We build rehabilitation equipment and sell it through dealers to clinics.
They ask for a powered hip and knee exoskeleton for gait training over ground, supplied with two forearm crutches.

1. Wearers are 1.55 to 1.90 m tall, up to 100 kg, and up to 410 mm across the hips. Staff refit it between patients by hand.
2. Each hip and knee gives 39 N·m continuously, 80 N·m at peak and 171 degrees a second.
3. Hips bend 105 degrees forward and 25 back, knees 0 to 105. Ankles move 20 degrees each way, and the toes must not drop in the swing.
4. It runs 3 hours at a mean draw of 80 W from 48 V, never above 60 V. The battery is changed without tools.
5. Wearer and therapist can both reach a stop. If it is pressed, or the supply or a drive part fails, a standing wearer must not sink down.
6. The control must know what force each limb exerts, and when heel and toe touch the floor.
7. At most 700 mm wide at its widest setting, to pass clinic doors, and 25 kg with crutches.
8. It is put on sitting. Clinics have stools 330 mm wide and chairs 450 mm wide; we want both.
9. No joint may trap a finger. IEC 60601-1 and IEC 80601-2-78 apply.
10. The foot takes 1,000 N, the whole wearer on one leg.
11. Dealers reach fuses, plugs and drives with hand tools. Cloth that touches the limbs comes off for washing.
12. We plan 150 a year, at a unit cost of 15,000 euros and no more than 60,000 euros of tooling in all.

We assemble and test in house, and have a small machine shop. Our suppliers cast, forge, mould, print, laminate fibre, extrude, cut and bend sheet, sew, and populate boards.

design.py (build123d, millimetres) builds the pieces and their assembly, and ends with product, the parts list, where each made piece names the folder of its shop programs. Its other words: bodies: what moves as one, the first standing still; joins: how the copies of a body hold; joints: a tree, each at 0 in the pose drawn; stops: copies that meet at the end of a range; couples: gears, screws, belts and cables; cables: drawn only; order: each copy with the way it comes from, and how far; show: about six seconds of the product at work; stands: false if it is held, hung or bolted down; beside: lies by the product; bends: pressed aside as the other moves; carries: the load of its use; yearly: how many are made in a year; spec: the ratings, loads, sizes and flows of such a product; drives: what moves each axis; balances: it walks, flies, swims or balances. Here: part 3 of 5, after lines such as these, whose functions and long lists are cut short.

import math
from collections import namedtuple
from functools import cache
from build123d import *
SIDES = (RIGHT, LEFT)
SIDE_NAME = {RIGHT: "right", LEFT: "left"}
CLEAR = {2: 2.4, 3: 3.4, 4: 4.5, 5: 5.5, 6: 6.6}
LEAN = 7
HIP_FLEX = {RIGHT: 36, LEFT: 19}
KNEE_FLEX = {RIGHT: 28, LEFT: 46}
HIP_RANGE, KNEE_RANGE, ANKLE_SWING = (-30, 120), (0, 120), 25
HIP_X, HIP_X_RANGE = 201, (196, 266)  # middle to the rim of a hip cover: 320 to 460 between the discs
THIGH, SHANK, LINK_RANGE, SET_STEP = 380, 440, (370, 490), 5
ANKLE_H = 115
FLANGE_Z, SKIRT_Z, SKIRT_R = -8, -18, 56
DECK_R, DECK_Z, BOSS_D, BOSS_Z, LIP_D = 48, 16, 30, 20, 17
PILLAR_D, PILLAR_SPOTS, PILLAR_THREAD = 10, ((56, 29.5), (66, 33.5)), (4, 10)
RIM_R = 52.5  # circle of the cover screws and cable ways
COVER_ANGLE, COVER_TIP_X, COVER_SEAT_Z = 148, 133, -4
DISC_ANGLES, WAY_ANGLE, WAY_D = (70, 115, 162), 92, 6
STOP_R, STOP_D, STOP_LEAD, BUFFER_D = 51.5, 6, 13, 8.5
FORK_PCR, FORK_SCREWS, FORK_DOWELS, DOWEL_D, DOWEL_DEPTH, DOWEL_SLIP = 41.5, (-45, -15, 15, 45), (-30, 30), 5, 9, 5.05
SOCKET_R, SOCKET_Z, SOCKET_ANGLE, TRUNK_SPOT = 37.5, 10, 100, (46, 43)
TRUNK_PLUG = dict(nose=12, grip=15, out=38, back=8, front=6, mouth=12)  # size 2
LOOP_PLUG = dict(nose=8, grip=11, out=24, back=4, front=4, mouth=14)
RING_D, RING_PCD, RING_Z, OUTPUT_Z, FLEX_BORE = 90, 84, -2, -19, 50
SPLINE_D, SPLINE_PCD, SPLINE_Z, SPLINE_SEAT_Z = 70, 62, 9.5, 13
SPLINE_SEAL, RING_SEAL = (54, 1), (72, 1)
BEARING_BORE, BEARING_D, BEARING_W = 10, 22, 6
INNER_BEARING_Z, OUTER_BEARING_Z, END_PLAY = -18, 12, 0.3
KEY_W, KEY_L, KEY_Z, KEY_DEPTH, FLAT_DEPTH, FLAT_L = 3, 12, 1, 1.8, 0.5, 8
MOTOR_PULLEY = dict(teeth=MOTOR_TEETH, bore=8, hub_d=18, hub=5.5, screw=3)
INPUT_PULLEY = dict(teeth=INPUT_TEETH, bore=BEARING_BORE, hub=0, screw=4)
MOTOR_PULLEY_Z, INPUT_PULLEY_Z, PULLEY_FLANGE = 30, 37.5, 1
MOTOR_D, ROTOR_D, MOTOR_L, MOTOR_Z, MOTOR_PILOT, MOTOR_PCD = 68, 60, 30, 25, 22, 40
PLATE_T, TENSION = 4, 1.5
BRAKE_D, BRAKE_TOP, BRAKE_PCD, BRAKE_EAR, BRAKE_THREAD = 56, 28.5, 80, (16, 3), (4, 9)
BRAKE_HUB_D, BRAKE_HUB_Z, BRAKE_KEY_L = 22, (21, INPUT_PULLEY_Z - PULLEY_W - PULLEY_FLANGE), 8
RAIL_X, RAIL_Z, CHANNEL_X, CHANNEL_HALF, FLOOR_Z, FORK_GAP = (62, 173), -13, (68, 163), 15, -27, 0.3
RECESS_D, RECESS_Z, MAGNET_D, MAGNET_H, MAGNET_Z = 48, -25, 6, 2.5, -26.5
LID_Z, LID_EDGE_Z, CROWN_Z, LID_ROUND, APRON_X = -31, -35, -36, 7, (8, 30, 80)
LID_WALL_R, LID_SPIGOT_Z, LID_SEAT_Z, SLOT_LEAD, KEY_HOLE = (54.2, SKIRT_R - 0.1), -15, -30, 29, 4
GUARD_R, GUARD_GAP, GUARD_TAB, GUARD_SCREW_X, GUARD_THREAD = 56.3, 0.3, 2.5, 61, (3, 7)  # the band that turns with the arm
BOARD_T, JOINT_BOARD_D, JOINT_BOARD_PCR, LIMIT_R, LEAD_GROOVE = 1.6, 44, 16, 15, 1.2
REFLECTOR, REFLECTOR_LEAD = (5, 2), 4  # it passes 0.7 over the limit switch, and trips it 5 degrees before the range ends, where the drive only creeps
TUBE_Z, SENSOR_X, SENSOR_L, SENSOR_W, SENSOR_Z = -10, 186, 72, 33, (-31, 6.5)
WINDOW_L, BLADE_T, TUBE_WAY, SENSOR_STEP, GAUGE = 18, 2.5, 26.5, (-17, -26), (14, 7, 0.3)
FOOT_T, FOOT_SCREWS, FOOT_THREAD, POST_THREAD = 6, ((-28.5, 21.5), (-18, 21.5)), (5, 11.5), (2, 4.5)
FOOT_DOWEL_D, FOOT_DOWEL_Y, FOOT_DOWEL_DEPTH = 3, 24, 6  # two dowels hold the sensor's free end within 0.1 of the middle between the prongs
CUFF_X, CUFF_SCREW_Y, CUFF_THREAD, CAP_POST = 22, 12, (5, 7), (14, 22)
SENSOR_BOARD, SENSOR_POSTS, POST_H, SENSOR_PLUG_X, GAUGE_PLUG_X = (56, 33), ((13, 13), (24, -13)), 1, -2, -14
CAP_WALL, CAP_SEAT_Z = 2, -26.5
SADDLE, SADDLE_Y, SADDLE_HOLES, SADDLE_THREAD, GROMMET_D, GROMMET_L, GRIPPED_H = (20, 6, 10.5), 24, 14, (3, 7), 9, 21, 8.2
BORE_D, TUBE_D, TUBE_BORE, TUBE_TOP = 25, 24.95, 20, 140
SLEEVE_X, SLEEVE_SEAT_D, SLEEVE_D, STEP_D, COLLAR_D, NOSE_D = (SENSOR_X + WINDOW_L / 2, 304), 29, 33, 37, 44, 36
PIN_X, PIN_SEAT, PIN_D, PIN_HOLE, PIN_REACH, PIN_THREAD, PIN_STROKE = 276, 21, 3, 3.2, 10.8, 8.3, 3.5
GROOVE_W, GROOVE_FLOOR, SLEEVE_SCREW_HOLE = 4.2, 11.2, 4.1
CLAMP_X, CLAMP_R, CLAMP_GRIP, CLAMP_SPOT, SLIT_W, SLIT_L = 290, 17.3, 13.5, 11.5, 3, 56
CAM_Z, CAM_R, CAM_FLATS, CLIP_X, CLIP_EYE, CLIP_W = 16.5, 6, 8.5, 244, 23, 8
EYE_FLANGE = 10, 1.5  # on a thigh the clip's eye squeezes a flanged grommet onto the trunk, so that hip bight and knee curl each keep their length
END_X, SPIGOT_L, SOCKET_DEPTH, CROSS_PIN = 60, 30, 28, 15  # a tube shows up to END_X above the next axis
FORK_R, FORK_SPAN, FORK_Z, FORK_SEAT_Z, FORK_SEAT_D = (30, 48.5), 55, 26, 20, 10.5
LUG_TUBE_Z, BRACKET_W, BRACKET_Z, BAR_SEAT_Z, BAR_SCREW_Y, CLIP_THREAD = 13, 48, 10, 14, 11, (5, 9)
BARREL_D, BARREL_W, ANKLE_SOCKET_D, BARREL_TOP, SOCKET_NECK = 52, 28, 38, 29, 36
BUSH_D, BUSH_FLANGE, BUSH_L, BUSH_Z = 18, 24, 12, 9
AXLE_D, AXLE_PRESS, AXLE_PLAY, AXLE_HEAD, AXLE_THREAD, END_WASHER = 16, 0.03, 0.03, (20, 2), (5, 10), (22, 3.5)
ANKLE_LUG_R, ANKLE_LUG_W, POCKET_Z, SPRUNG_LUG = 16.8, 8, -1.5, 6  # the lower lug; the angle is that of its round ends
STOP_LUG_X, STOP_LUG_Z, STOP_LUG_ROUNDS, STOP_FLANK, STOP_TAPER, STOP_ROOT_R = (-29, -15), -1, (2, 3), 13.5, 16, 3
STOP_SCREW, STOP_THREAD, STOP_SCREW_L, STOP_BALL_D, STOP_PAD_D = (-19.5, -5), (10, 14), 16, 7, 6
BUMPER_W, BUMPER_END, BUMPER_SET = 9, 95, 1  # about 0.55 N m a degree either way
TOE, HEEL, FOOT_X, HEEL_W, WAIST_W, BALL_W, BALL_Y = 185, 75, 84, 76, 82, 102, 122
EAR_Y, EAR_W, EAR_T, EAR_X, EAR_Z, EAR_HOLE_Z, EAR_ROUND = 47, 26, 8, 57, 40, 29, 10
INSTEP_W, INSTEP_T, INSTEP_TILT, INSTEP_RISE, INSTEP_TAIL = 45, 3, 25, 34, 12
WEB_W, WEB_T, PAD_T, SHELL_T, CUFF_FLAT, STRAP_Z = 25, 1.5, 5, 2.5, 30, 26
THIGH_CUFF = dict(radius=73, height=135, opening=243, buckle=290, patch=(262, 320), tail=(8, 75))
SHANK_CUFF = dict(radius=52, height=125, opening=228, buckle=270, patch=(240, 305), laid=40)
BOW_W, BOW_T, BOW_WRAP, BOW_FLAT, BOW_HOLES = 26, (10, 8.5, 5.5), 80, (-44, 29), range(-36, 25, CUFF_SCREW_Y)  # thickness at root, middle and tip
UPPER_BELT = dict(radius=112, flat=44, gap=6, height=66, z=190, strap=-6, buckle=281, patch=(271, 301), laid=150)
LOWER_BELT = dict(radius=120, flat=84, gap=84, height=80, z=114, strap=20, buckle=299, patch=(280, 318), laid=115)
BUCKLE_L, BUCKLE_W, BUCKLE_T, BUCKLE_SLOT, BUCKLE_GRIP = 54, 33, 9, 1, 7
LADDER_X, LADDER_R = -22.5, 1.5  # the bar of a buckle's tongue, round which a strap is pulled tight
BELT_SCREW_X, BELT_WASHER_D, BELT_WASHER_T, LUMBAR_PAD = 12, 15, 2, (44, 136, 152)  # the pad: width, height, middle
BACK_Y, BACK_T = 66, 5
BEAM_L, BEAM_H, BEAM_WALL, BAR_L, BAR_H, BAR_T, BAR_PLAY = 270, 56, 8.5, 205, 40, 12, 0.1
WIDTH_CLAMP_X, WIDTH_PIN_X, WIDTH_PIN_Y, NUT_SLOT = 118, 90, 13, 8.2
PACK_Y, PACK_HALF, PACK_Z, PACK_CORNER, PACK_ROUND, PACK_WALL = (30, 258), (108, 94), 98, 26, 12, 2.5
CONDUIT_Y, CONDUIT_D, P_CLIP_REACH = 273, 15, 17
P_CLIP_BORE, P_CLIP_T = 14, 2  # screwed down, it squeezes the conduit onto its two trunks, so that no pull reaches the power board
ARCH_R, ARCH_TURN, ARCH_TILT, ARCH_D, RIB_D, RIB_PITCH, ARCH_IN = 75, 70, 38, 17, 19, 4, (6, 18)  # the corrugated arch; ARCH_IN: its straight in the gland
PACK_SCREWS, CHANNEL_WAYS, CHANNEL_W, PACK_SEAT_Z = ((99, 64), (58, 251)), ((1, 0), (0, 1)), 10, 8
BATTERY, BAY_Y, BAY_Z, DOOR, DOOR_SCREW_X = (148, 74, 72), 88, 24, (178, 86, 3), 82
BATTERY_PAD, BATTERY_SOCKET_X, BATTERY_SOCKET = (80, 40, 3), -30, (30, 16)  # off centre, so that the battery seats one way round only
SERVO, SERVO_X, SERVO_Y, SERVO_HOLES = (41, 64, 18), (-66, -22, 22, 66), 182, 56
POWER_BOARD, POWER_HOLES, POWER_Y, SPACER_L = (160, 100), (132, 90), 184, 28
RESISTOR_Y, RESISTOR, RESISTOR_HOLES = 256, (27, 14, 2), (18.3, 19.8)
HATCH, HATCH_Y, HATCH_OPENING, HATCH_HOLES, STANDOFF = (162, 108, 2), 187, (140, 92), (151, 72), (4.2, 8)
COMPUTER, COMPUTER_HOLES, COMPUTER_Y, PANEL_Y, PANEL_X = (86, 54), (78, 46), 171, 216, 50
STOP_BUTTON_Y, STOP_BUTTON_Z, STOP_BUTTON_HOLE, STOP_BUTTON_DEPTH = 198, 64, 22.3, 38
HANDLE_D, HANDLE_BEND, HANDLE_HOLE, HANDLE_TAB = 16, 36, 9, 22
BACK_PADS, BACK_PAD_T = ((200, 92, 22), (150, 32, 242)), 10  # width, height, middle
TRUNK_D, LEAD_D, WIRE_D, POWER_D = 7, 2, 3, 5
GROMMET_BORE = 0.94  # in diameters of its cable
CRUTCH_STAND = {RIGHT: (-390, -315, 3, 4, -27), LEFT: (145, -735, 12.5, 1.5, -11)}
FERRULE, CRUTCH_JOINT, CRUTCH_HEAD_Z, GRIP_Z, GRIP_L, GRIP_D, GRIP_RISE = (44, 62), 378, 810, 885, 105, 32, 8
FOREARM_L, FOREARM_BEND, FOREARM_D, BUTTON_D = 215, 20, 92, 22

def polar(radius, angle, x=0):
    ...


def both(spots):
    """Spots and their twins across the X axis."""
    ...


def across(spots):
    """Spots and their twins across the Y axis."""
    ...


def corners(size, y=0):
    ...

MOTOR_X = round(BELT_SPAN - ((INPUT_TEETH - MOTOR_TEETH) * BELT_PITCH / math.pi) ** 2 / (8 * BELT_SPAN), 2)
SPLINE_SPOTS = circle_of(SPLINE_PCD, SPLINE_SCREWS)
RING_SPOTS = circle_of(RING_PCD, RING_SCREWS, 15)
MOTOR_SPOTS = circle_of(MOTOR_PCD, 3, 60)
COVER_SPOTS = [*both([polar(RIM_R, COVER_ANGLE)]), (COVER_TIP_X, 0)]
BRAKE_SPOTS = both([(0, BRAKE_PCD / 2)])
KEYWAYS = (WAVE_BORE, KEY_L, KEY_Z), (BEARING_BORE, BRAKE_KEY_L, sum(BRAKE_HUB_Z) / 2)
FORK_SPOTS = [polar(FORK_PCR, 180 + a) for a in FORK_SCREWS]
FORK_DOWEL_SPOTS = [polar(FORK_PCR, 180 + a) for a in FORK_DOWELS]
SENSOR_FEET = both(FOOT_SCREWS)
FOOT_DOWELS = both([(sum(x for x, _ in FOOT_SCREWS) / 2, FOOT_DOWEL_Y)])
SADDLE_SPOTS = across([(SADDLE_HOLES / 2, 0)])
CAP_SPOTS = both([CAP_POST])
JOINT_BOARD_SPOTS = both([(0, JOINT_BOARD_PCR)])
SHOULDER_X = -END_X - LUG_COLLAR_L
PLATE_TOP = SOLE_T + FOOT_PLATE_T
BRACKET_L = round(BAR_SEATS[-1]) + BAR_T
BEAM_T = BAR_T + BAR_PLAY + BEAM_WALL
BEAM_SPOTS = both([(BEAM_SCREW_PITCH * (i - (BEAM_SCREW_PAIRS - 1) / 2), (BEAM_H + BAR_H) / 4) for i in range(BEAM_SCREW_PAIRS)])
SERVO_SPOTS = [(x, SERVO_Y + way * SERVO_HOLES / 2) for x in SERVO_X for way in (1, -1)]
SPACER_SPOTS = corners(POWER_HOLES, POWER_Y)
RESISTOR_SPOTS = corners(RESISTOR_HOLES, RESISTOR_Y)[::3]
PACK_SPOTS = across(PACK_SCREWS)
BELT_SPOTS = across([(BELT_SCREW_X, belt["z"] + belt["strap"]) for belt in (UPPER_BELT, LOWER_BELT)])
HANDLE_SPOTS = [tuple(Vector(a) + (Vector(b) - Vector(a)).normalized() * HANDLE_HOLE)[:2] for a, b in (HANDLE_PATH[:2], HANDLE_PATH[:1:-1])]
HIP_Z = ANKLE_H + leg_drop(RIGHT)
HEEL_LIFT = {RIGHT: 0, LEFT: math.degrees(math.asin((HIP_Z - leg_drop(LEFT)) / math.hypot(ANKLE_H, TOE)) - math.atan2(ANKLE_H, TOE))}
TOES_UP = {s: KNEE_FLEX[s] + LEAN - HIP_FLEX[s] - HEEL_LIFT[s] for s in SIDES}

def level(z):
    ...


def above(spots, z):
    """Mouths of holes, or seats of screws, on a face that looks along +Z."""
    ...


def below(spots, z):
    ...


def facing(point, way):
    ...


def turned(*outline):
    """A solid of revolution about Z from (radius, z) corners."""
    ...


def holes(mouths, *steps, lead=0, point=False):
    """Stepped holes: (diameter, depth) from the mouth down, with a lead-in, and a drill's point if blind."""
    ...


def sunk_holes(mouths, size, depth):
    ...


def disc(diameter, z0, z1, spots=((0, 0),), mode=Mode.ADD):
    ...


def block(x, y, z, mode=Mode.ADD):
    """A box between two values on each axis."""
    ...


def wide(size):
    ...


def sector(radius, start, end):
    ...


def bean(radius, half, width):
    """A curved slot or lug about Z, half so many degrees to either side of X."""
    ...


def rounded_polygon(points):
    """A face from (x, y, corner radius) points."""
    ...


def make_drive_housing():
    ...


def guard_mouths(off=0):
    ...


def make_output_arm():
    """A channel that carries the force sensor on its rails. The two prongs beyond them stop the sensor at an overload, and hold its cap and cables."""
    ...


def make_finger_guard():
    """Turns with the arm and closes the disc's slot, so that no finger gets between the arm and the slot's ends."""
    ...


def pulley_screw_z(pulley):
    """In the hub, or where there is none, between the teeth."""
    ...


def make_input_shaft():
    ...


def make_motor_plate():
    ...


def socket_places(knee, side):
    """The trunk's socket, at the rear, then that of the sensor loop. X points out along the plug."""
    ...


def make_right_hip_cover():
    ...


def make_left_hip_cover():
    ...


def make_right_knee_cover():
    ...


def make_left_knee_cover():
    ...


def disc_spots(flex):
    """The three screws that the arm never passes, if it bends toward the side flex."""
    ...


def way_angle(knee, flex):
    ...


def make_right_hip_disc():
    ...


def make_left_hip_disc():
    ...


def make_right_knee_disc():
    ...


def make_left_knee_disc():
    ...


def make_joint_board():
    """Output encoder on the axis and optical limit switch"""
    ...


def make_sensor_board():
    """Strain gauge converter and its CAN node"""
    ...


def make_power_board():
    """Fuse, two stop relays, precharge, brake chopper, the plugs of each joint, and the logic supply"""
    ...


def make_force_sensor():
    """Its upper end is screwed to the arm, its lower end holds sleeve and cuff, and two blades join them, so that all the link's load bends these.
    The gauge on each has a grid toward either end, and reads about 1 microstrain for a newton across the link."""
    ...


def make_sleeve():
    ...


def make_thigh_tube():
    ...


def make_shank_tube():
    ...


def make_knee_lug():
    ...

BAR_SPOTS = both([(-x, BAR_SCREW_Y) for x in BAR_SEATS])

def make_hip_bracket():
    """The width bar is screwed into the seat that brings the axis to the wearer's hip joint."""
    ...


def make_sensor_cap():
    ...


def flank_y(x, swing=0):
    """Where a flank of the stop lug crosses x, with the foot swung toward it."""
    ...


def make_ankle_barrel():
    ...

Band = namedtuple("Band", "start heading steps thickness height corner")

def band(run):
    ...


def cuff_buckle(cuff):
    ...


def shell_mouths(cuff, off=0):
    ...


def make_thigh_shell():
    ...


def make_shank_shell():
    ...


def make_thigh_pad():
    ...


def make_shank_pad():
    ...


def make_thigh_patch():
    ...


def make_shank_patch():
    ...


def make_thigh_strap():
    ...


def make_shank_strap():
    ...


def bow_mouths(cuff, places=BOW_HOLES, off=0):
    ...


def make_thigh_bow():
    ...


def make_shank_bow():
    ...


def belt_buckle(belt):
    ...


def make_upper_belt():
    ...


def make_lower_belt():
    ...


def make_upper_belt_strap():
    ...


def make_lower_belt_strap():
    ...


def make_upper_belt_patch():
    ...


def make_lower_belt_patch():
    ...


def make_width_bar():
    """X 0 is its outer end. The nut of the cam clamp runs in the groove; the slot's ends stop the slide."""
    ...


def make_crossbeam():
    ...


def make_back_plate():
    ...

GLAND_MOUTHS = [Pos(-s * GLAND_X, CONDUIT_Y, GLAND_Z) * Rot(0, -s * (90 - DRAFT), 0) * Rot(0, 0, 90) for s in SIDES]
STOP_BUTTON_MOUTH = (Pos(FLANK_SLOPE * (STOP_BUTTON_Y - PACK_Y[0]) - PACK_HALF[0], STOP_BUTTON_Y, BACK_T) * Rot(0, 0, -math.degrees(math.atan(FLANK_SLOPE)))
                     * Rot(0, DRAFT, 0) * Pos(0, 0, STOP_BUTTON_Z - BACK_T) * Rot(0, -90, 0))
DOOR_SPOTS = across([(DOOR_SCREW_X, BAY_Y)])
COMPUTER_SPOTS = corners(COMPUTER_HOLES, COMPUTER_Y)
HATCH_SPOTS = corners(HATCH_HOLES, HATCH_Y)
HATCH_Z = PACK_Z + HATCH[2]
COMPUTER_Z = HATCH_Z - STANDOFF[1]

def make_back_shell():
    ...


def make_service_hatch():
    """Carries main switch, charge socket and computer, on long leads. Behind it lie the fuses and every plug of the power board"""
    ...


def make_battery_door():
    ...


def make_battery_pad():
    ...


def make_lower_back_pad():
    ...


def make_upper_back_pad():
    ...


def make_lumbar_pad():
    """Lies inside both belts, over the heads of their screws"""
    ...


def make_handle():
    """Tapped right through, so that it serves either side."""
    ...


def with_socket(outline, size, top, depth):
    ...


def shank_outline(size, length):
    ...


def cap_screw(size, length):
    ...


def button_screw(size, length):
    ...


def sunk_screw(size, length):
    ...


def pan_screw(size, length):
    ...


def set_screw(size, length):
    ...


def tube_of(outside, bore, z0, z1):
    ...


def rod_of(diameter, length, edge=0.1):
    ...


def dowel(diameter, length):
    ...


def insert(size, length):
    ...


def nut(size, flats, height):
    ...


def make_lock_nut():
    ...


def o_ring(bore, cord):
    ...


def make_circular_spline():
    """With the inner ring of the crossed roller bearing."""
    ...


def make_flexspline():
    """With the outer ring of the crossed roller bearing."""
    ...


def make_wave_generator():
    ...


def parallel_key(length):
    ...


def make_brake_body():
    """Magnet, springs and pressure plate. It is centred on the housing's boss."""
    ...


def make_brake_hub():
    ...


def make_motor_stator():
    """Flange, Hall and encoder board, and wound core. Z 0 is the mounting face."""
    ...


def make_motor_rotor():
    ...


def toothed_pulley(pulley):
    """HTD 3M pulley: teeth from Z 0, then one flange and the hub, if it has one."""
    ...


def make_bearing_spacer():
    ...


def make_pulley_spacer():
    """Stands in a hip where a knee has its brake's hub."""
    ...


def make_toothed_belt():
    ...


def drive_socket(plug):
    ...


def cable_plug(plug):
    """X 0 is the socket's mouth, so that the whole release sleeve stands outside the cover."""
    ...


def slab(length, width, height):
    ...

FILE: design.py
def make_cam_stud():
    """Stud, thrust bush and pivot of a cam lever. Z 0 is the face that it presses on."""
    with BuildPart() as stud:
        disc(10.5, 0, CAM_Z - CAM_R)
        block(wide(12), wide(CAM_FLATS), (0, CAM_Z), Mode.INTERSECT)
        disc(5, -CLAMP_GRIP - 6.7, CAM_Z)
        with Locations((0, 0, CAM_Z)):
            Cylinder(3, 11, rotation=(90, 0, 0))
    return stud.part


def make_cam_lever():
    """It follows the collar, and its tip is turned up 10 mm for a finger."""
    centre = Vector(CLAMP_R, -CLAMP_GRIP / 2)
    blade = Edge.make_three_point_arc(*(centre + Vector(polar(r, a)) for r, a in ((28, 117), (25.5, 80), (24.8, 52))))
    with BuildPart() as lever:
        with BuildSketch(Plane.XZ):
            with Locations((0, CAM_Z - 0.3)):
                Circle(CAM_R - 0.3)
            SlotArc(Wire([blade, Edge.make_tangent_arc(blade @ 1, blade % 1, (48, 10.5))]), 4)
            with Locations((0, CAM_Z)):
                Circle(3.03, mode=Mode.SUBTRACT)
        extrude(amount=5.5, both=True)
        block((-CAM_R, 3.2), wide(5.2), (0, CAM_Z + 3.2), Mode.SUBTRACT)
    return lever.part


def make_plunger_body():
    """Z 0 is its seat."""
    with BuildPart() as body:
        with BuildSketch():
            RegularPolygon(4, 6, major_radius=False)
        extrude(amount=5)
        disc(6, -PIN_THREAD, 0)
        disc(PIN_D + 0.06, -PIN_THREAD, 5, mode=Mode.SUBTRACT)
        disc(4.2, -6.2, PIN_STROKE - 5, mode=Mode.SUBTRACT)
    return body.part


def make_plunger_pin():
    r = PIN_D / 2
    return turned((0, -PIN_REACH), (r - 0.4, -PIN_REACH), (r, 0.4 - PIN_REACH), (r, -6), (2, -6), (2, -5), (r, -5), (r, 5), (4, 5), (4, 9), (6, 11), (6, 13), (5, 14), (0, 14))


def make_key_screw():
    return with_socket([(0, -10), (2, -10), (2, -8.5), (3, -8.5), (3, 0), (0, 0)], 3, 0, 3)


def make_tube_clip():
    with BuildPart() as clip:
        with BuildSketch(Plane.YZ):
            Circle(SLEEVE_D / 2 + 1.5)
            with Locations((CLIP_EYE - 1, 0)):
                Circle(6.2)
                Circle(4.2, mode=Mode.SUBTRACT)
                Rectangle(7, 1.5, align=(Align.MIN, Align.CENTER), mode=Mode.SUBTRACT)  # the eye springs open for its cable
            Circle(SLEEVE_D / 2, mode=Mode.SUBTRACT)
            with Locations((-SLEEVE_D / 2, 0)):
                Rectangle(14, 24, mode=Mode.SUBTRACT)
        extrude(amount=CLIP_W / 2, both=True)
    return clip.part


def make_trunk_grommet():
    """It is tight on the trunk, and has a flange on each side of the clip's eye."""
    bore, (flange, thickness), half = GROMMET_BORE * TRUNK_D / 2, EYE_FLANGE, CLIP_W / 2
    end = [(GROMMET_D / 2, half), (flange / 2, half), (flange / 2, half + thickness), (bore, half + thickness)]
    return turned(*end, *((r, -z) for r, z in end[::-1]))


def grommet(cable):
    """It is tight on its cable, and its tapered tail spreads the bend."""
    bore = GROMMET_BORE * cable / 2
    return turned((bore, 0), (GROMMET_D / 2, 0), (GROMMET_D / 2, GROMMET_L / 2), (bore + 0.5, GROMMET_L), (bore, GROMMET_L))


def make_cable_saddle():
    length, width, height = SADDLE
    with BuildPart() as saddle:
        with BuildSketch():
            SlotOverall(length, width)
        extrude(amount=height)
        with BuildSketch(Plane.XZ):
            SlotOverall(2 * GRIPPED_H, GROMMET_D, rotation=90)
        extrude(amount=width, both=True, mode=Mode.SUBTRACT)
        holes(above(SADDLE_SPOTS, height), (CLEAR[3], height))
    return saddle.part


def make_lead_bush():
    return tube_of(WAY_D, WIRE_D, FLANGE_Z, 0)


def make_p_clip():
    loop = P_CLIP_BORE / 2 + P_CLIP_T
    with BuildPart() as clip:
        with BuildSketch(Plane.XZ):
            with Locations((-P_CLIP_REACH, loop)):
                Circle(loop)
            with Locations((-5.5, P_CLIP_T / 2)):
                Rectangle(23, P_CLIP_T)
            with Locations((-P_CLIP_REACH, loop)):
                Circle(P_CLIP_BORE / 2, mode=Mode.SUBTRACT)
        extrude(amount=6, both=True)
        holes(above([(0, 0)], P_CLIP_T), (5.3, P_CLIP_T))
    return clip.part


def make_ankle_bush():
    return turned((AXLE_D / 2 + 0.02, 1), (BUSH_FLANGE / 2, 1), (BUSH_FLANGE / 2, 0), (BUSH_D / 2, 0), (BUSH_D / 2, 1 - BUSH_L), (AXLE_D / 2 + 0.02, 1 - BUSH_L))


def make_ankle_stop_screw():
    flat, r = Plane(Rot(0, ANKLE_SWING - STOP_TAPER, 0)), STOP_THREAD[0] / 2
    sunk = math.sqrt(STOP_BALL_D ** 2 - STOP_PAD_D ** 2) / 2
    with BuildPart() as screw:
        with Locations(flat.offset(sunk)):
            Sphere(STOP_BALL_D / 2)
        split(bisect_by=flat)
        add(with_socket([(0, 1.5), (r - 1, 1.5), (r, 2.5), (r, STOP_SCREW_L), (0, STOP_SCREW_L)], r, STOP_SCREW_L, 4))
    return screw.part


def make_end_washer():
    with BuildPart() as washer:
        disc(END_WASHER[0], 0, END_WASHER[1])
        sunk_holes(above([(0, 0)], END_WASHER[1]), AXLE_THREAD[0], END_WASHER[1])
    return washer.part


BUMPER_START = SPRUNG_LUG + math.degrees(math.asin(ANKLE_LUG_W / 2 / ANKLE_LUG_R)) - BUMPER_SET


def bumper_h(squeeze):
    free = BUMPER_END + math.degrees(BUMPER_W / 2 / ANKLE_LUG_R) - BUMPER_START
    return round(BUMPER_W * free / (free - squeeze), 1)


def ankle_bumper(squeeze=0):
    """A length of square cord as it lies in its pocket; squeezed by so many degrees, it swells."""
    with BuildPart() as bumper:
        with BuildSketch():
            add(bean(ANKLE_LUG_R, BUMPER_END, BUMPER_W))
            add(sector(BARREL_D, BUMPER_START + squeeze, 135), mode=Mode.INTERSECT)
        extrude(amount=-bumper_h(squeeze))
    return bumper.part

def make_buckle_body():
    end = BUCKLE_L / 2
    with BuildPart() as body:
        with BuildSketch():
            with Locations((7, 0)):
                RectangleRounded(BUCKLE_L - 14, BUCKLE_W, 3)
            with Locations(*both([(4, BUCKLE_W / 2 + 6)])):
                Circle(11, mode=Mode.SUBTRACT)
        extrude(amount=BUCKLE_T)
        chamfer(body.edges().group_by(Axis.Z)[-1], 1)
        block((-BUCKLE_L, 15), wide(BUCKLE_W - 5), (2, BUCKLE_T - 2), Mode.SUBTRACT)
        block((end - BUCKLE_GRIP, end), wide(WEB_W + 0.4), (BUCKLE_SLOT, BUCKLE_SLOT + WEB_T), Mode.SUBTRACT)
        block((end - 6.5, end - 3.5), wide(WEB_W + 0.4), (BUCKLE_SLOT, BUCKLE_T), Mode.SUBTRACT)
    return body.part


def make_buckle_tongue():
    bar, loop = BUCKLE_SLOT + WEB_T + LADDER_R, LADDER_R + WEB_T
    with BuildPart() as tongue:
        with BuildSketch():
            with Locations((7 - BUCKLE_L / 2, 0)):
                RectangleRounded(13.8, BUCKLE_W, 3)
        extrude(amount=BUCKLE_T - 1)
        with BuildSketch(level(2.1)):
            with Locations((-2, 0)):
                Rectangle(26, 4)
            for way in (1, -1):
                Polygon(*[(x, way * y) for x, y in ((-15, 11.4), (11, 10), (9, 13), (-2, 15.8), (-2, 13.9), (-15, 13.9))][::way], align=None)
        extrude(amount=BUCKLE_T - 4.2)
        block((-BUCKLE_L / 2, LADDER_X), wide(WEB_W + 0.4), (BUCKLE_SLOT, bar + loop), Mode.SUBTRACT)
        block((LADDER_X - 1, LADDER_X + loop + 0.5), wide(WEB_W + 0.4), (BUCKLE_SLOT, BUCKLE_T), Mode.SUBTRACT)
        with Locations((LADDER_X, 0, bar)):
            Cylinder(LADDER_R, WEB_W + 1, rotation=(90, 0, 0))
    return tongue.part


def make_ladder_strap():
    """Toothed strap from the outer ear of a foot plate, up through the ratchet."""
    run = Band((EAR_X + INSTEP_T + 3, -INSTEP_RISE - 10), 90, [(INSTEP_RISE + 10, 0), (EAR_X + INSTEP_T + 3, 100)], 2, 20, 8)
    with BuildPart() as ladder:
        add(band(run))
        block((EAR_X, EAR_X + INSTEP_T + 3), (-INSTEP_RISE - 8, -INSTEP_RISE + 8), wide(16))
        holes([facing((EAR_X + INSTEP_T + 5, -INSTEP_RISE, 0), (1, 0, 0))], (12.5, 5), (5.3, INSTEP_T + 5))
    return ladder.part


def make_ratchet():
    base = EAR_X + INSTEP_T
    with BuildPart() as ratchet:
        with BuildSketch():
            add(sector(base + 13, 8, 44))
            add(rounded_polygon([(*polar(base + 9, 24), 0), (*polar(base + 22, 30), 2), (*polar(base + 23, 52), 1), (*polar(base + 10, 42), 0)]))
            Circle(base, mode=Mode.SUBTRACT)
        extrude(amount=14, both=True)
        for way in (1, -1):  # heads of the lever's pivot, the pawl's pivot and the rivet
            disc(4, way * 14, way * 14.8, [polar(base + 7, a) for a in (13, 25, 38)])
        add(tube_of(2 * (base + 11), 2 * (base + 1.5), -12, 12), mode=Mode.SUBTRACT)
    return ratchet.part


def make_battery():
    with BuildPart() as battery:
        block(wide(BATTERY[0]), wide(BATTERY[1]), (0, BATTERY[2]))
        fillet(battery.edges().filter_by(Axis.Z), 6)
        for z, play in ((0, 3.4), (1.5, 0.4), (9, 0.4)):  # the pocket for the socket, with its lead-in
            with BuildSketch(level(z)):
                with Locations((BATTERY_SOCKET_X, 0)):
                    Rectangle(BATTERY_SOCKET[0] + play, BATTERY_SOCKET[1] + play)
        loft(ruled=True, mode=Mode.SUBTRACT)
        for x in wide(BATTERY[0] - 36):  # finger holds
            block((x - 9, x + 9), wide(44), (BATTERY[2] - 12, BATTERY[2]), Mode.SUBTRACT)
    return battery.part


def make_battery_socket():
    length, width = BATTERY_SOCKET
    with BuildPart() as socket:
        block(wide(length), wide(width), (0, 8))
        chamfer(socket.edges().group_by(Axis.Z)[-1], 1.5)
        block(wide(length - 4), wide(width - 4), (-14, 0))
        for way in (1, -1):
            block((way * (length / 2 - 2), way * (length / 2 - 1.5)), wide(6), (-5, -PACK_WALL - 0.05))
    return socket.part


def make_brake_resistor():
    length, height, flange = RESISTOR
    with BuildPart() as resistor:
        block(wide(length), wide(length), (0, flange))
        block(wide(length), wide(height - 1), (flange, height))
        with Locations((0, 0, height / 2)):
            Cylinder(1.5, length + 20, rotation=(0, 90, 0))
        holes(above(corners(RESISTOR_HOLES)[::3], flange), (3.2, flange))
    return resistor.part


def make_servo_drive():
    width, length, height = SERVO
    with BuildPart() as drive:
        block(wide(width), wide(length), (0, 3))
        block(wide(width), wide(length - 18), (3, height))
        for way in (1, -1):  # power and CAN sockets below, motor and feedback sockets above
            for x in ((-19, -5), (5, 19)):
                block(x, (way * (length / 2 - 9), way * (length / 2 - 2)), (5, height - 3))
        holes(above(both([(0, SERVO_HOLES / 2)]), 3), (CLEAR[3], 3))
    return drive.part


def make_thermal_pad():
    with BuildPart() as pad:
        block(wide(SERVO[0]), wide(SERVO[1]), (0, 0.5))
        holes(above(both([(0, SERVO_HOLES / 2)]), 0.5), (CLEAR[3], 0.5))
    return pad.part


def make_spacer():
    with BuildPart() as spacer:
        with BuildSketch():
            RegularPolygon(2.75, 6, major_radius=False)
        extrude(amount=SPACER_L)
        disc(3, -BACK_T, 0)
        holes(above([(0, 0)], SPACER_L), (3, 8))
    return spacer.part


def make_computer():
    with BuildPart() as computer:
        with BuildSketch():
            RectangleRounded(*COMPUTER, 4)
        extrude(amount=BOARD_T)
        for y in wide(COMPUTER[1] - 8):
            block(wide(58), (y - 2.5, y + 2.5), (BOARD_T, 10))
        block((24, 43), (-6, 10), (BOARD_T, 15))
        block(wide(15), wide(15), (BOARD_T, 3))
        holes(above(corners(COMPUTER_HOLES), BOARD_T), (3.2, BOARD_T))
    return computer.part


def panel_part(thread, depth, *head):
    """A switch or socket with its threaded barrel through a panel whose face is Z 0."""
    return turned((0, -depth), (thread / 2, -depth), (thread / 2, 0), *head)


def make_stop_button():
    return panel_part(22, STOP_BUTTON_DEPTH, (15, 0), (15, 9), (10, 9), (10, 16), (20, 18), (20, 25), (13, 30), (0, 31))


def make_main_switch():
    """Its button lies sunk in a collar, so that a backrest doesn't press it."""
    return panel_part(16, 32, (9.5, 0), (9.5, 5), (7, 5), (6.5, 1.5), (0, 1.5))


def make_charge_socket():
    return panel_part(12, 16, (8, 0), (8, 3), (5, 3), (5, 9), (4, 9), (4, 1), (0, 1))


def make_conduit_gland():
    """In two halves, which close round the finished harness; a rib grips between the conduit's first two rings."""
    (seat, end), bore, rib = ARCH_IN, RIB_D / 2 + 0.1, ARCH_IN[0] + RIB_PITCH / 2
    return turned((8, -8), (12.5, -8), (12.5, 0), (15, 0), (15, 5), (13, 5), (13, end - 2), (11.5, end), (bore, end), (bore, rib + 1.9), (bore - 0.6, rib + 1.3),
                  (bore - 0.6, rib + 0.05), (bore, rib + 0.05), (bore, seat), (8, seat))


ARCH_END = ARCH_IN[1] + 1


def on_arch(turn):
    """Along the corrugated conduit, with Z on its way. It leaves the gland along Z and bends toward X."""
    return Pos(ARCH_R, 0, ARCH_END) * Rot(0, turn, 0) * Pos(-ARCH_R, 0, 0)


def make_conduit_arch():
    step = math.degrees(RIB_PITCH / ARCH_R)
    with BuildPart() as arch:
        with BuildSketch(level(ARCH_END)):
            Circle(ARCH_D / 2)
            Circle(CONDUIT_D / 2 + 0.3, mode=Mode.SUBTRACT)
        revolve(axis=Axis((ARCH_R, 0, ARCH_END), (0, 1, 0)), revolution_arc=ARCH_TURN)
        add(tube_of(ARCH_D, CONDUIT_D + 0.6, ARCH_IN[0], ARCH_END))
        with Locations(*(Pos(0, 0, z) for z in range(ARCH_IN[0], ARCH_IN[1], RIB_PITCH)), *(on_arch(step * i) for i in range(int(ARCH_TURN / step)))):
            add(tube_of(RIB_D, ARCH_D - 0.6, 0, RIB_PITCH / 2))
    return arch.part


def make_thumb_screw():
    return turned(*shank_outline(4, 10), (2, 0), (4, 0), (4, 4), (8, 5), (8, 8.5), (0, 8.5))


def make_crutch_tip():
    base, height = FERRULE[0] / 2, FERRULE[1]
    return turned((0, 0), (base - 5, 0), (base, 5), (base, 14), (15.5, 34), (13, height), (9.5, height), (9.5, 14), (0, 14))


def make_crutch_lower_tube():
    with BuildPart() as tube:
        add(tube_of(19, 16.6, 14, CRUTCH_JOINT + 230))
        with Locations((0, 0, CRUTCH_JOINT + 195)):
            Cylinder(3.5, 28, rotation=(0, 90, 0))
    return tube.part


def make_crutch_upper_tube():
    with BuildPart() as tube:
        add(turned((9.55, CRUTCH_JOINT - 4), (11, CRUTCH_JOINT - 4), (13, CRUTCH_JOINT), (13, CRUTCH_JOINT + 26), (11, CRUTCH_JOINT + 30), (11, GRIP_Z - 20), (9.55, GRIP_Z - 20)))
        add(tube_of(25, 21, CRUTCH_JOINT + 189, CRUTCH_JOINT + 201))  # the clip that carries the locking pin
        holes([facing((14, 0, CRUTCH_JOINT + 70 + 25 * i), (1, 0, 0)) for i in range(6)], (7.1, 28))
    return tube.part


GRIP = Pos(0, 0, GRIP_Z) * Rot(90 - GRIP_RISE, 0, 0)


def make_crutch_head():
    """Socket, grip, forearm stem and open cuff. The grip points along -Y."""
    stem = Pos(0, 0, GRIP_Z) * Rot(-FOREARM_BEND, 0, 0)
    with BuildPart() as head:
        add(turned((0, CRUTCH_HEAD_Z), (13.5, CRUTCH_HEAD_Z), (15, GRIP_Z - 25), (17, GRIP_Z - 12), (17, GRIP_Z + 14), (10, GRIP_Z + 20), (0, GRIP_Z + 20)))
        with Locations(GRIP):
            add(rod_of(GRIP_D, GRIP_L))
        with Locations(stem):
            add(rod_of(24, FOREARM_L, 3))
        with BuildSketch(Plane(stem * Pos(0, -FOREARM_D / 2 - 8, FOREARM_L - 32))):
            Circle(FOREARM_D / 2 + 4)
            Circle(FOREARM_D / 2, mode=Mode.SUBTRACT)
        cuff = extrude(amount=32, both=True, mode=Mode.PRIVATE)
        with BuildSketch(Plane(stem * Pos(0, -FOREARM_D / 2 - 8, FOREARM_L - 32) * Rot(0, 90, 0))):
            with Locations((0, 22)):
                RectangleRounded(62, 100, 26)
        add(cuff & extrude(amount=FOREARM_D, both=True, mode=Mode.PRIVATE))
        disc(22, CRUTCH_HEAD_Z, GRIP_Z - 20, mode=Mode.SUBTRACT)
        holes([GRIP * Pos(0, 0, GRIP_L)], (GRIP_D - 6, 80))
    return head.part


def make_step_button():
    return panel_part(18.9, 60, (BUTTON_D / 2, 0), (BUTTON_D / 2, 2), (7, 4), (0, 4.5))


# ---------------------------------------------------------------- where things stand

Drive = namedtuple("Drive", "index side knee name link flex angle limits length frame arm fixed moving slider")
PELVIS = Pos(0, 0, HIP_Z) * Rot(LEAN, 0, 0)
BACK = PELVIS * Location(Plane((0, BACK_Y, 0), x_dir=(-1, 0, 0), z_dir=(0, 1, 0)))


def drive_of(side, knee, frame):
    """frame carries the housing, arm the link below it. flex is the side, along Y, to which that link bends; side is also the rear."""
    who, flex, angle = SIDE_NAME[side], side if knee else -side, (KNEE_FLEX if knee else HIP_FLEX)[side]
    link = f"{who} {'shank' if knee else 'thigh'}"
    return Drive(2 * knee + SIDES.index(side), side, knee, f"{who} {'knee' if knee else 'hip'}", link, flex, angle, KNEE_RANGE if knee else HIP_RANGE,
                 SHANK if knee else THIGH, frame, frame * Rot(0, 0, flex * angle), f"{who} thigh end" if knee else f"{who} hip carriage", link, link + " end")


HIPS = [drive_of(s, False, PELVIS * Location(Plane((s * HIP_X, 0, 0), x_dir=(0, 0, -1), z_dir=(s, 0, 0)))) for s in SIDES]
KNEES = [drive_of(d.side, True, d.arm * Pos(THIGH, 0, TUBE_Z - LUG_TUBE_Z)) for d in HIPS]
DRIVES = HIPS + KNEES
ANKLE = {d.side: d.arm * Pos(SHANK, 0, TUBE_Z) for d in KNEES}
UPRIGHT = {s: ANKLE[s] * Rot(0, 0, -s * TOES_UP[s]) for s in SIDES}
FOOT = {s: Pos(ANKLE[s].position) * Rot(HEEL_LIFT[s], 0, 0) * Pos(-s * FOOT_X, 0, -ANKLE_H) for s in SIDES}
INSTEP = {s: FOOT[s] * Pos(0, -EAR_Y, EAR_HOLE_Z) * Rot(90 + INSTEP_TILT, 0, 0) * Pos(0, INSTEP_RISE, 0) * Rot(0, 90 - 90 * s, 0) for s in SIDES}
BAR = {s: BACK * Rot(0, 0, 90 + 90 * s) * Pos(HIP_X + BAR_SEAT_Z, 0, BACK_T + BAR_PLAY / 2) for s in SIDES}
BELTS = [(belt, PELVIS * Pos(0, BACK_Y - WEB_T - belt["radius"], belt["z"])) for belt in (UPPER_BELT, LOWER_BELT)]
BUCKLE_ON_RIGHT = Rot(0, 180, 0)


def crutch_place(side):
    x, y, back, inward, turn = CRUTCH_STAND[side]
    lean = Rot(-back, 0, 0) * Rot(0, -side * inward, 0)
    tilt = math.radians(Vector(0, 0, 1).get_angle(Plane(lean).z_dir))
    lift = max((FERRULE[0] / 2 - 5) * math.sin(tilt), FERRULE[0] / 2 * math.sin(tilt) - 5 * math.cos(tilt))
    return Pos(x, y, lift) * lean * Rot(0, 0, turn)


CRUTCH = {s: crutch_place(s) for s in SIDES}


def mount(d):
    """Where the fork of the hip bracket or knee lug lies."""
    return d.frame * Rot(0, 0, 0 if d.knee else -90 * d.side)


def motor(d):
    return d.frame * Pos(MOTOR_X, 0, MOTOR_Z)


def sensor(d):
    return d.arm * Pos(SENSOR_X, 0, 0)


def sleeve(d):
    return d.arm * Pos(0, 0, TUBE_Z)


def rearward(d):
    """On the tube's axis, with Y to the wearer's rear."""
    return sleeve(d) * Rot(90 - 90 * d.side, 0, 0)


def tube(d):
    return rearward(d) * Pos(TUBE_TOP + d.length - LINK_RANGE[0], 0, 0)


def eye_place(d):
    """The middle of the cable clip's eye, with Z down the link."""
    return rearward(d) * facing((CLIP_X, CLIP_EYE - 1, 0), (1, 0, 0))


def joint_board(d):
    return d.frame * Pos(0, 0, LID_Z) * Rot(0, 0, way_angle(d.knee, d.flex))


def sockets(d):
    """The trunk's socket, then that of the sensor loop."""
    return placed(d.frame, socket_places(d.knee, d.side))


def plugs(d):
    return [place * Pos(plug["mouth"], 0, SOCKET_Z) for place, plug in zip(sockets(d), (TRUNK_PLUG, LOOP_PLUG))]


def saddle(d, side):
    """On the arm's prong at that side of Y. Its own Y points out along the cable."""
    return sensor(d) * Pos(SENSOR_PLUG_X, side * SADDLE_Y, OUTPUT_Z) * Rot(0, 0, 90 - 90 * side)


def stop_spots(d):
    return [polar(STOP_R, d.flex * (limit + way * STOP_LEAD)) for limit, way in zip(d.limits, (-1, 1))]


def reflector_spots(d):
    return [polar(LIMIT_R, way_angle(d.knee, d.flex) + 180 - d.flex * (limit + way * REFLECTOR_LEAD)) for limit, way in zip(d.limits, (-1, 1))]


def cuff_of(d):
    return SHANK_CUFF if d.knee else THIGH_CUFF


def cuff(d):
    centre = (0, 0, -BOW_T[0] - SHELL_T - cuff_of(d)["radius"])
    return sensor(d) * Pos(CUFF_X, 0, SENSOR_Z[0]) * Rot(0, 0, 90 + 90 * d.side) * Location(Plane(centre, x_dir=(0, 0, 1), z_dir=(1, 0, 0)))


def ears(side):
    return [FOOT[side] * Location(Plane((way * (EAR_X - EAR_T), -EAR_Y, PLATE_TOP), x_dir=(0, way, 0), z_dir=(way, 0, 0))) for way in (1, -1)]


def bumper_place(side, way, squeeze=0):
    """Each lies on the floor of its pocket; that on the side -Y is turned over."""
    return ANKLE[side] * Pos(0, 0, POCKET_Z - bumper_h(squeeze) * (way < 0)) * Rot(90 - 90 * way, 0, 0)


def p_clip(d):
    return mount(d) * Location(Plane((-BRACKET_L, 0, FORK_SEAT_Z), x_dir=(0, 0, 1), z_dir=(-1, 0, 0)))


def placed(frame, places):
    return [frame * p for p in places]


# The sensor loops come in on the side away from which their joints bend, the foot leads on the other
SADDLES = [*(saddle(d, -d.flex) for d in DRIVES), *(saddle(d, d.flex) for d in KNEES)]
GROMMETS = [place * facing((0, -SADDLE[1] / 2, GRIPPED_H / 2), (0, 1, 0)) for place in SADDLES]
STRAPS = [cuff(d) * Pos(0, 0, z) for d in DRIVES for z in wide(2 * STRAP_Z)]
BELT_STRAPS = [place * Pos(0, 0, belt["strap"]) * BUCKLE_ON_RIGHT for belt, place in BELTS]
BUCKLES = [*(place * cuff_buckle(cuff_of(DRIVES[i // 2])) for i, place in enumerate(STRAPS)),
           *(place * belt_buckle(belt) for (belt, _), place in zip(BELTS, BELT_STRAPS))]

# The six hand settings, thighs and shanks first: seats of the cam levers and of the index plungers
CAMS = [*(sleeve(d) * Location(Plane((CLAMP_X, d.side * CLAMP_GRIP / 2, CLAMP_R), x_dir=(0, 0, -1), z_dir=(0, d.side, 0))) for d in DRIVES),
        *(BACK * Pos(-s * WIDTH_CLAMP_X, 0, BACK_T + BEAM_T) * Rot(0, 0, 90 + 90 * s) for s in SIDES)]
PINS = [*(rearward(d) * facing((PIN_X, PIN_SEAT, 0), (0, 1, 0)) for d in DRIVES),
        *(BACK * Pos(-s * WIDTH_PIN_X, -WIDTH_PIN_Y, BACK_T + BEAM_T) for s in SIDES)]
SETTINGS = [*(d.link + " length" for d in DRIVES), *(SIDE_NAME[s] + " width" for s in SIDES)]
INPUT_PULLEY_PLACE = Pos(0, 0, INPUT_PULLEY_Z) * Rot(180, 0, 0)
MOTOR_PULLEY_PLACE = Pos(MOTOR_X, 0, MOTOR_PULLEY_Z)
KEY_PLACES = [Pos(diameter / 2 - KEY_DEPTH, 0, z) for diameter, _, z in KEYWAYS]
PANEL = {"stop": BACK * STOP_BUTTON_MOUTH, "switch": BACK * Pos(PANEL_X, PANEL_Y, HATCH_Z), "charge": BACK * Pos(-PANEL_X, PANEL_Y, HATCH_Z)}
BEHIND_PANEL, BEHIND_WALL = (Pos(0, 0, -wall) * Rot(180, 0, 90) for wall in (HATCH[2], PACK_WALL))
ARCHES = [BACK * mouth * Rot(0, 0, 180 + s * ARCH_TILT) for mouth, s in zip(GLAND_MOUTHS, SIDES)]
STOP_TIP = flank_y(STOP_SCREW[0], ANKLE_SWING)  # as set for the full swing; screwed in, they shorten it
POWER_Z = BACK_T + SPACER_L


def pulley_screw(pulley, length):
    return facing((pulley["bore"] / 2 - FLAT_DEPTH + length, 0, pulley_screw_z(pulley)), (1, 0, 0))


if __name__ == "__main__":
    def copies(piece, places):
        return [place * piece for place in places]

    def in_drives(piece, places):
        """Copies at the places that a function gives for each drive, right hip first."""
        return copies(piece, [place for d in DRIVES for place in places(d)])

    def in_feet(piece, places):
        return copies(piece, [place for s in SIDES for place in places(s)])

    def bearings(d):
        return [d.arm * Pos(0, 0, INNER_BEARING_Z), d.frame * Pos(0, 0, OUTER_BEARING_Z)]

    assembly = Compound(children=[
        BACK * Pos(0, 0, BACK_T) * make_crossbeam(),  # Crossbeam-1
        BACK * make_back_plate(),  # Back plate-1
        BACK * make_back_shell(),  # Back shell-1
        BACK * Pos(0, BAY_Y, PACK_Z) * make_battery_door(),  # Battery door-1
        BACK * Pos(0, BAY_Y, PACK_Z - 3) * make_battery_pad(),  # Battery pad-1
        BACK * Pos(0, BAY_Y, BAY_Z) * make_battery(),  # Battery-1
        BACK * Pos(BATTERY_SOCKET_X, BAY_Y, BAY_Z) * make_battery_socket(),  # Battery socket-1
        BACK * make_service_hatch(),  # Service hatch-1
        BACK * Pos(0, RESISTOR_Y, BACK_T) * make_brake_resistor(),  # Brake resistor-1
        BACK * Pos(0, POWER_Y, POWER_Z) * make_power_board(),  # Power board-1
        BACK * Pos(0, COMPUTER_Y, COMPUTER_Z) * Rot(180, 0, 0) * make_computer(),  # Computer-1
        PANEL["stop"] * make_stop_button(),  # Emergency stop button-1
        PANEL["switch"] * make_main_switch(),  # Main switch-1
        PANEL["charge"] * make_charge_socket(),  # Charge socket-1
        PANEL["stop"] * BEHIND_WALL * nut(22, 27, 5),  # Stop button nut-1
        PANEL["switch"] * BEHIND_PANEL * nut(16, 19, 3),  # Switch nut-1
        PANEL["charge"] * BEHIND_PANEL * nut(12, 15, 3),  # Socket nut-1
        *copies(make_conduit_gland(), placed(BACK, GLAND_MOUTHS)),  # Conduit gland
        *copies(nut(25, 30, 5), [BACK * p * BEHIND_WALL for p in GLAND_MOUTHS]),  # Gland nut
        *copies(make_conduit_arch(), ARCHES),  # Conduit arch
        *copies(make_thermal_pad(), [BACK * Pos(x, SERVO_Y, BACK_T) for x in SERVO_X]),  # Thermal pad
        *copies(make_servo_drive(), [BACK * Pos(x, SERVO_Y, BACK_T + 0.5) for x in SERVO_X]),  # Servo drive
        *copies(button_screw(3, 8), placed(BACK, above(SERVO_SPOTS, BACK_T + 3.5))),  # Servo screw
        *copies(make_spacer(), placed(BACK, above(SPACER_SPOTS, BACK_T))),  # Spacer
        *copies(button_screw(3, 6), placed(BACK, above(SPACER_SPOTS, POWER_Z + BOARD_T) + below(COMPUTER_SPOTS, COMPUTER_Z - BOARD_T))),  # Board screw
        *copies(button_screw(3, 6), placed(BACK, above(RESISTOR_SPOTS, BACK_T + RESISTOR[2]))),  # Resistor screw
        *copies(tube_of(STANDOFF[0], 3, 0, STANDOFF[1]), placed(BACK, below(COMPUTER_SPOTS, HATCH_Z))),  # Computer standoff
        *copies(insert(3, 4), placed(BACK, above(HATCH_SPOTS, PACK_Z))),  # Hatch insert
        *copies(button_screw(3, 6), placed(BACK, above(HATCH_SPOTS, HATCH_Z))),  # Hatch screw
        *copies(insert(4, 6), placed(BACK, above(DOOR_SPOTS, PACK_Z))),  # Door insert
        *copies(sunk_screw(4, 12), placed(BACK, below(BEAM_SPOTS, 0))),  # Back screw
        *copies(button_screw(4, 8), placed(BACK, above(PACK_SPOTS, PACK_SEAT_Z))),  # Pack screw
        *copies(make_thumb_screw(), placed(BACK, above(DOOR_SPOTS, PACK_Z + DOOR[2]))),  # Thumb screw
        *copies(make_handle(), [BACK * Pos(0, 0, BACK_T + HANDLE_D / 2) * Rot(0, a, 0) for a in (0, 180)]),  # Handle
        *copies(sunk_screw(5, 12), placed(BACK, below(across(HANDLE_SPOTS), 0))),  # Handle screw
        BACK * Pos(0, BACK_PADS[0][2], -BACK_PAD_T) * make_lower_back_pad(),  # Lower back pad-1
        BACK * Pos(0, BACK_PADS[1][2], -BACK_PAD_T) * make_upper_back_pad(),  # Upper back pad-1
        BELTS[0][1] * make_upper_belt(),  # Upper belt-1
        BELTS[1][1] * make_lower_belt(),  # Lower belt-1
        BELT_STRAPS[0] * make_upper_belt_strap(),  # Upper belt strap-1
        BELT_STRAPS[1] * make_lower_belt_strap(),  # Lower belt strap-1
        BELTS[0][1] * BUCKLE_ON_RIGHT * make_upper_belt_patch(),  # Upper belt patch-1
        BELTS[1][1] * BUCKLE_ON_RIGHT * make_lower_belt_patch(),  # Lower belt patch-1
        BACK * Pos(0, LUMBAR_PAD[2], -WEB_T - 2 * PAD_T) * make_lumbar_pad(),  # Lumbar pad-1
        *copies(tube_of(BELT_WASHER_D, 5.3, 0, BELT_WASHER_T), placed(BACK, below(BELT_SPOTS, -WEB_T))),  # Belt washer
        *copies(button_screw(5, 8), placed(BACK, below(BELT_SPOTS, -WEB_T - BELT_WASHER_T))),  # Belt screw
        *copies(make_width_bar(), BAR.values()),  # Width bar
        *copies(make_hip_bracket(), map(mount, HIPS)),  # Hip bracket
        *copies(cap_screw(6, 20), [mount(d) * p for d in HIPS for p in above(BAR_SPOTS[:2], FORK_SEAT_Z)]),  # Bar screw
        *copies(make_p_clip(), map(p_clip, HIPS)),  # Conduit clip
        *copies(button_screw(5, 8), [p_clip(d) * Pos(0, 0, P_CLIP_T) for d in HIPS]),  # Clip screw
        *in_drives(make_drive_housing(), lambda d: [d.frame]),  # Drive housing
        *in_drives(make_circular_spline(), lambda d: [d.frame]),  # Circular spline
        *in_drives(make_flexspline(), lambda d: [d.arm]),  # Flexspline
        *in_drives(make_wave_generator(), lambda d: [d.frame]),  # Wave generator
        *in_drives(o_ring(*SPLINE_SEAL), lambda d: [d.frame * Pos(0, 0, SPLINE_Z - 0.4)]),  # Spline O-ring
        *in_drives(o_ring(*RING_SEAL), lambda d: [d.arm * Pos(0, 0, OUTPUT_Z + 0.4)]),  # Output O-ring
        *in_drives(cap_screw(3, 10), lambda d: placed(d.frame, above(SPLINE_SPOTS, SPLINE_SEAT_Z))),  # Spline screw
        *in_drives(cap_screw(3, 25), lambda d: placed(d.arm, above(RING_SPOTS, RING_Z))),  # Output screw
        *in_drives(make_output_arm(), lambda d: [d.arm]),  # Output arm
        *in_drives(make_finger_guard(), lambda d: [d.arm]),  # Finger guard
        *in_drives(button_screw(3, 8), lambda d: placed(d.arm, guard_mouths(GUARD_TAB))),  # Guard screw
        *in_drives(make_input_shaft(), lambda d: [d.frame]),  # Input shaft
        *in_drives(parallel_key(KEY_L), lambda d: [d.frame * KEY_PLACES[0]]),  # Key
        *in_drives(tube_of(13.8, BEARING_BORE, 0, BEARING_W), bearings),  # Bearing inner ring
        *in_drives(tube_of(BEARING_D, 13.9, 0, BEARING_W), bearings),  # Bearing outer ring
        *in_drives(make_bearing_spacer(), lambda d: [d.frame]),  # Bearing spacer
        *copies(make_pulley_spacer(), [d.frame for d in HIPS]),  # Pulley spacer
        *copies(parallel_key(BRAKE_KEY_L), [d.frame * KEY_PLACES[1] for d in KNEES]),  # Brake key
        *copies(make_brake_body(), [d.frame for d in KNEES]),  # Brake body
        *copies(make_brake_hub(), [d.frame for d in KNEES]),  # Brake hub
        *copies(button_screw(4, 10), [d.frame * p for d in KNEES for p in above(BRAKE_SPOTS, DECK_Z + BRAKE_EAR[1])]),  # Brake screw
        *in_drives(toothed_pulley(INPUT_PULLEY), lambda d: [d.frame * INPUT_PULLEY_PLACE]),  # Input pulley
        *in_drives(set_screw(4, 6), lambda d: [d.frame * INPUT_PULLEY_PLACE * pulley_screw(INPUT_PULLEY, 6)]),  # Input pulley screw
        *in_drives(toothed_pulley(MOTOR_PULLEY), lambda d: [d.frame * MOTOR_PULLEY_PLACE]),  # Motor pulley
        *in_drives(set_screw(3, 5), lambda d: [d.frame * MOTOR_PULLEY_PLACE * pulley_screw(MOTOR_PULLEY, 5)]),  # Motor pulley screw
        *in_drives(make_toothed_belt(), lambda d: [d.frame * Pos(0, 0, (MOTOR_PULLEY_Z + INPUT_PULLEY_Z) / 2)]),  # Toothed belt
        *in_drives(make_motor_plate(), lambda d: [motor(d)]),  # Motor plate
        *in_drives(make_motor_stator(), lambda d: [motor(d)]),  # Motor stator
        *in_drives(make_motor_rotor(), lambda d: [motor(d)]),  # Motor rotor

        *in_drives(sunk_screw(4, 10), lambda d: placed(motor(d), above(MOTOR_SPOTS, PLATE_T))),  # Motor screw
        *in_drives(button_screw(4, 12), lambda d: placed(d.frame, above(both(PILLAR_SPOTS), MOTOR_Z + PLATE_T))),  # Plate screw
        *in_drives(dowel(STOP_D, 18), lambda d: placed(d.frame, below(stop_spots(d), 0))),  # Stop pin
        *in_drives(tube_of(BUFFER_D, STOP_D - 0.2, 0, 9), lambda d: placed(d.frame, below(stop_spots(d), FLANGE_Z))),  # Stop buffer
        *in_drives(dowel(DOWEL_D, 16), lambda d: placed(mount(d), above(FORK_DOWEL_SPOTS, DECK_Z - 8))),  # Fork dowel
        *in_drives(cap_screw(6, 16), lambda d: placed(mount(d), above(FORK_SPOTS, FORK_SEAT_Z))),  # Fork screw, thread lock
        *in_drives(make_lead_bush(), lambda d: [d.frame * Pos(*polar(RIM_R, way_angle(d.knee, d.flex)))]),  # Lead bush
        *in_drives(drive_socket(TRUNK_PLUG), lambda d: sockets(d)[:1]),  # Trunk socket
        *in_drives(drive_socket(LOOP_PLUG), lambda d: sockets(d)[1:]),  # Loop socket
        *in_drives(cap_screw(3, 8), lambda d: [p * below([(0, 0)], COVER_SEAT_Z)[0] for p in sockets(d)]),  # Socket screw
        *in_drives(cable_plug(TRUNK_PLUG), lambda d: plugs(d)[:1]),  # Trunk plug
        *in_drives(cable_plug(LOOP_PLUG), lambda d: plugs(d)[1:]),  # Loop plug
        HIPS[0].frame * make_right_hip_cover(),  # Right hip cover-1
        HIPS[1].frame * make_left_hip_cover(),  # Left hip cover-1
        KNEES[0].frame * make_right_knee_cover(),  # Right knee cover-1
        KNEES[1].frame * make_left_knee_cover(),  # Left knee cover-1
        *in_drives(insert(3, 4), lambda d: placed(d.frame, below(COVER_SPOTS, 0))),  # Cover insert
        *in_drives(cap_screw(3, 8), lambda d: placed(d.frame, below(COVER_SPOTS, COVER_SEAT_Z))),  # Cover screw
        HIPS[0].frame * make_right_hip_disc(),  # Right hip disc-1
        HIPS[1].frame * make_left_hip_disc(),  # Left hip disc-1
        KNEES[0].frame * make_right_knee_disc(),  # Right knee disc-1
        KNEES[1].frame * make_left_knee_disc(),  # Left knee disc-1
        *in_drives(cap_screw(3, 30), lambda d: placed(d.frame, below(disc_spots(d.flex), LID_SEAT_Z))),  # Disc screw
        *in_drives(make_joint_board(), lambda d: [joint_board(d)]),  # Joint board
        *in_drives(insert(2, 3), lambda d: placed(joint_board(d), above(JOINT_BOARD_SPOTS, 0))),  # Disc insert
        *in_drives(pan_screw(2, 4), lambda d: placed(joint_board(d), above(JOINT_BOARD_SPOTS, BOARD_T))),  # Joint board screw
        *in_drives(rod_of(MAGNET_D, MAGNET_H), lambda d: [d.arm * Pos(0, 0, MAGNET_Z)]),  # Encoder magnet
        *in_drives(rod_of(*REFLECTOR), lambda d: placed(d.arm, below(reflector_spots(d), RECESS_Z))),  # Limit reflector
        *in_drives(make_force_sensor(), lambda d: [sensor(d)]),  # Force sensor
        *in_drives(slab(*GAUGE), lambda d: [sensor(d) * Pos(0, y, sum(SENSOR_Z) / 2) * Rot(-math.copysign(90, y), 0, 0) for y in wide(SENSOR_W)]),  # Strain gauge
        *in_drives(cap_screw(5, 16), lambda d: placed(sensor(d), above(SENSOR_FEET, RAIL_Z + FOOT_T))),  # Sensor screw
        *in_drives(dowel(FOOT_DOWEL_D, 10), lambda d: placed(sensor(d), above(FOOT_DOWELS, RAIL_Z - 5))),  # Sensor dowel
        *in_drives(make_sensor_board(), lambda d: [sensor(d) * Pos(0, 0, SENSOR_Z[1] + POST_H)]),  # Sensor board
        *in_drives(pan_screw(2, 5), lambda d: placed(sensor(d), above(SENSOR_POSTS, SENSOR_Z[1] + POST_H + BOARD_T))),  # Sensor board screw
        *in_drives(make_sensor_cap(), lambda d: [sensor(d)]),  # Sensor cap
        *in_drives(insert(3, 4), lambda d: placed(sensor(d), below(CAP_SPOTS, OUTPUT_Z))),  # Cap insert
        *copies(grommet(TRUNK_D), GROMMETS[:4]),  # Loop grommet
        *copies(grommet(LEAD_D), GROMMETS[4:]),  # Lead grommet
        *copies(make_cable_saddle(), SADDLES),  # Cable saddle
        *copies(button_screw(3, 16), [place * p for place in SADDLES for p in above(SADDLE_SPOTS, SADDLE[2])]),  # Saddle screw
        *in_drives(cap_screw(3, 12), lambda d: placed(sensor(d), below(CAP_SPOTS, CAP_SEAT_Z))),  # Cap screw
        *in_drives(make_sleeve(), lambda d: [sleeve(d)]),  # Sleeve
        *in_drives(sunk_screw(4, 8), lambda d: placed(sensor(d), below([(CUFF_X, 0)], SENSOR_Z[0]))),  # Sleeve screw
        *in_drives(make_key_screw(), lambda d: [rearward(d) * facing((PIN_X, -GROOVE_FLOOR - 10.2, 0), (0, -1, 0))]),  # Key screw
        *in_drives(make_tube_clip(), lambda d: [rearward(d) * Pos(CLIP_X, 0, 0)]),  # Cable clip
        *copies(make_trunk_grommet(), map(eye_place, HIPS)),  # Trunk grommet
        *copies(make_plunger_body(), PINS),  # Plunger body
        *copies(make_plunger_pin(), PINS),  # Length pin
        *copies(make_cam_stud(), CAMS),  # Cam stud
        *copies(make_cam_lever(), CAMS),  # Cam lever
        *copies(make_lock_nut(), [p * Pos(0, 0, -CLAMP_GRIP) * Rot(180, 0, 0) for p in CAMS]),  # Cam nut
        *copies(make_thigh_tube(), map(tube, HIPS)),  # Thigh tube
        *copies(make_shank_tube(), map(tube, KNEES)),  # Shank tube
        *copies(make_knee_lug(), map(mount, KNEES)),  # Knee lug
        *copies(dowel(DOWEL_D, 24), [d.frame * facing((SHOULDER_X - CROSS_PIN, -12, LUG_TUBE_Z), (0, 1, 0)) for d in KNEES]),  # Lug pin
        *copies(make_thigh_bow(), map(cuff, HIPS)),  # Thigh bow
        *copies(make_shank_bow(), map(cuff, KNEES)),  # Shank bow
        *in_drives(sunk_screw(5, 16), lambda d: placed(cuff(d), bow_mouths(cuff_of(d), wide(2 * CUFF_SCREW_Y)))),  # Bow screw
        *in_drives(sunk_screw(3, 8), lambda d: placed(cuff(d), shell_mouths(cuff_of(d)))),  # Shell screw
        *copies(make_thigh_shell(), map(cuff, HIPS)),  # Thigh shell
        *copies(make_shank_shell(), map(cuff, KNEES)),  # Shank shell
        *copies(make_thigh_pad(), map(cuff, HIPS)),  # Thigh pad
        *copies(make_shank_pad(), map(cuff, KNEES)),  # Shank pad
        *copies(make_thigh_patch(), map(cuff, HIPS)),  # Thigh patch
        *copies(make_shank_patch(), map(cuff, KNEES)),  # Shank patch
        *copies(make_thigh_strap(), STRAPS[:4]),  # Thigh strap
        *copies(make_shank_strap(), STRAPS[4:]),  # Shank strap
        *copies(make_buckle_body(), BUCKLES),  # Buckle body
        *copies(make_buckle_tongue(), BUCKLES),  # Buckle tongue
        *copies(make_ankle_barrel(), ANKLE.values()),  # Ankle barrel
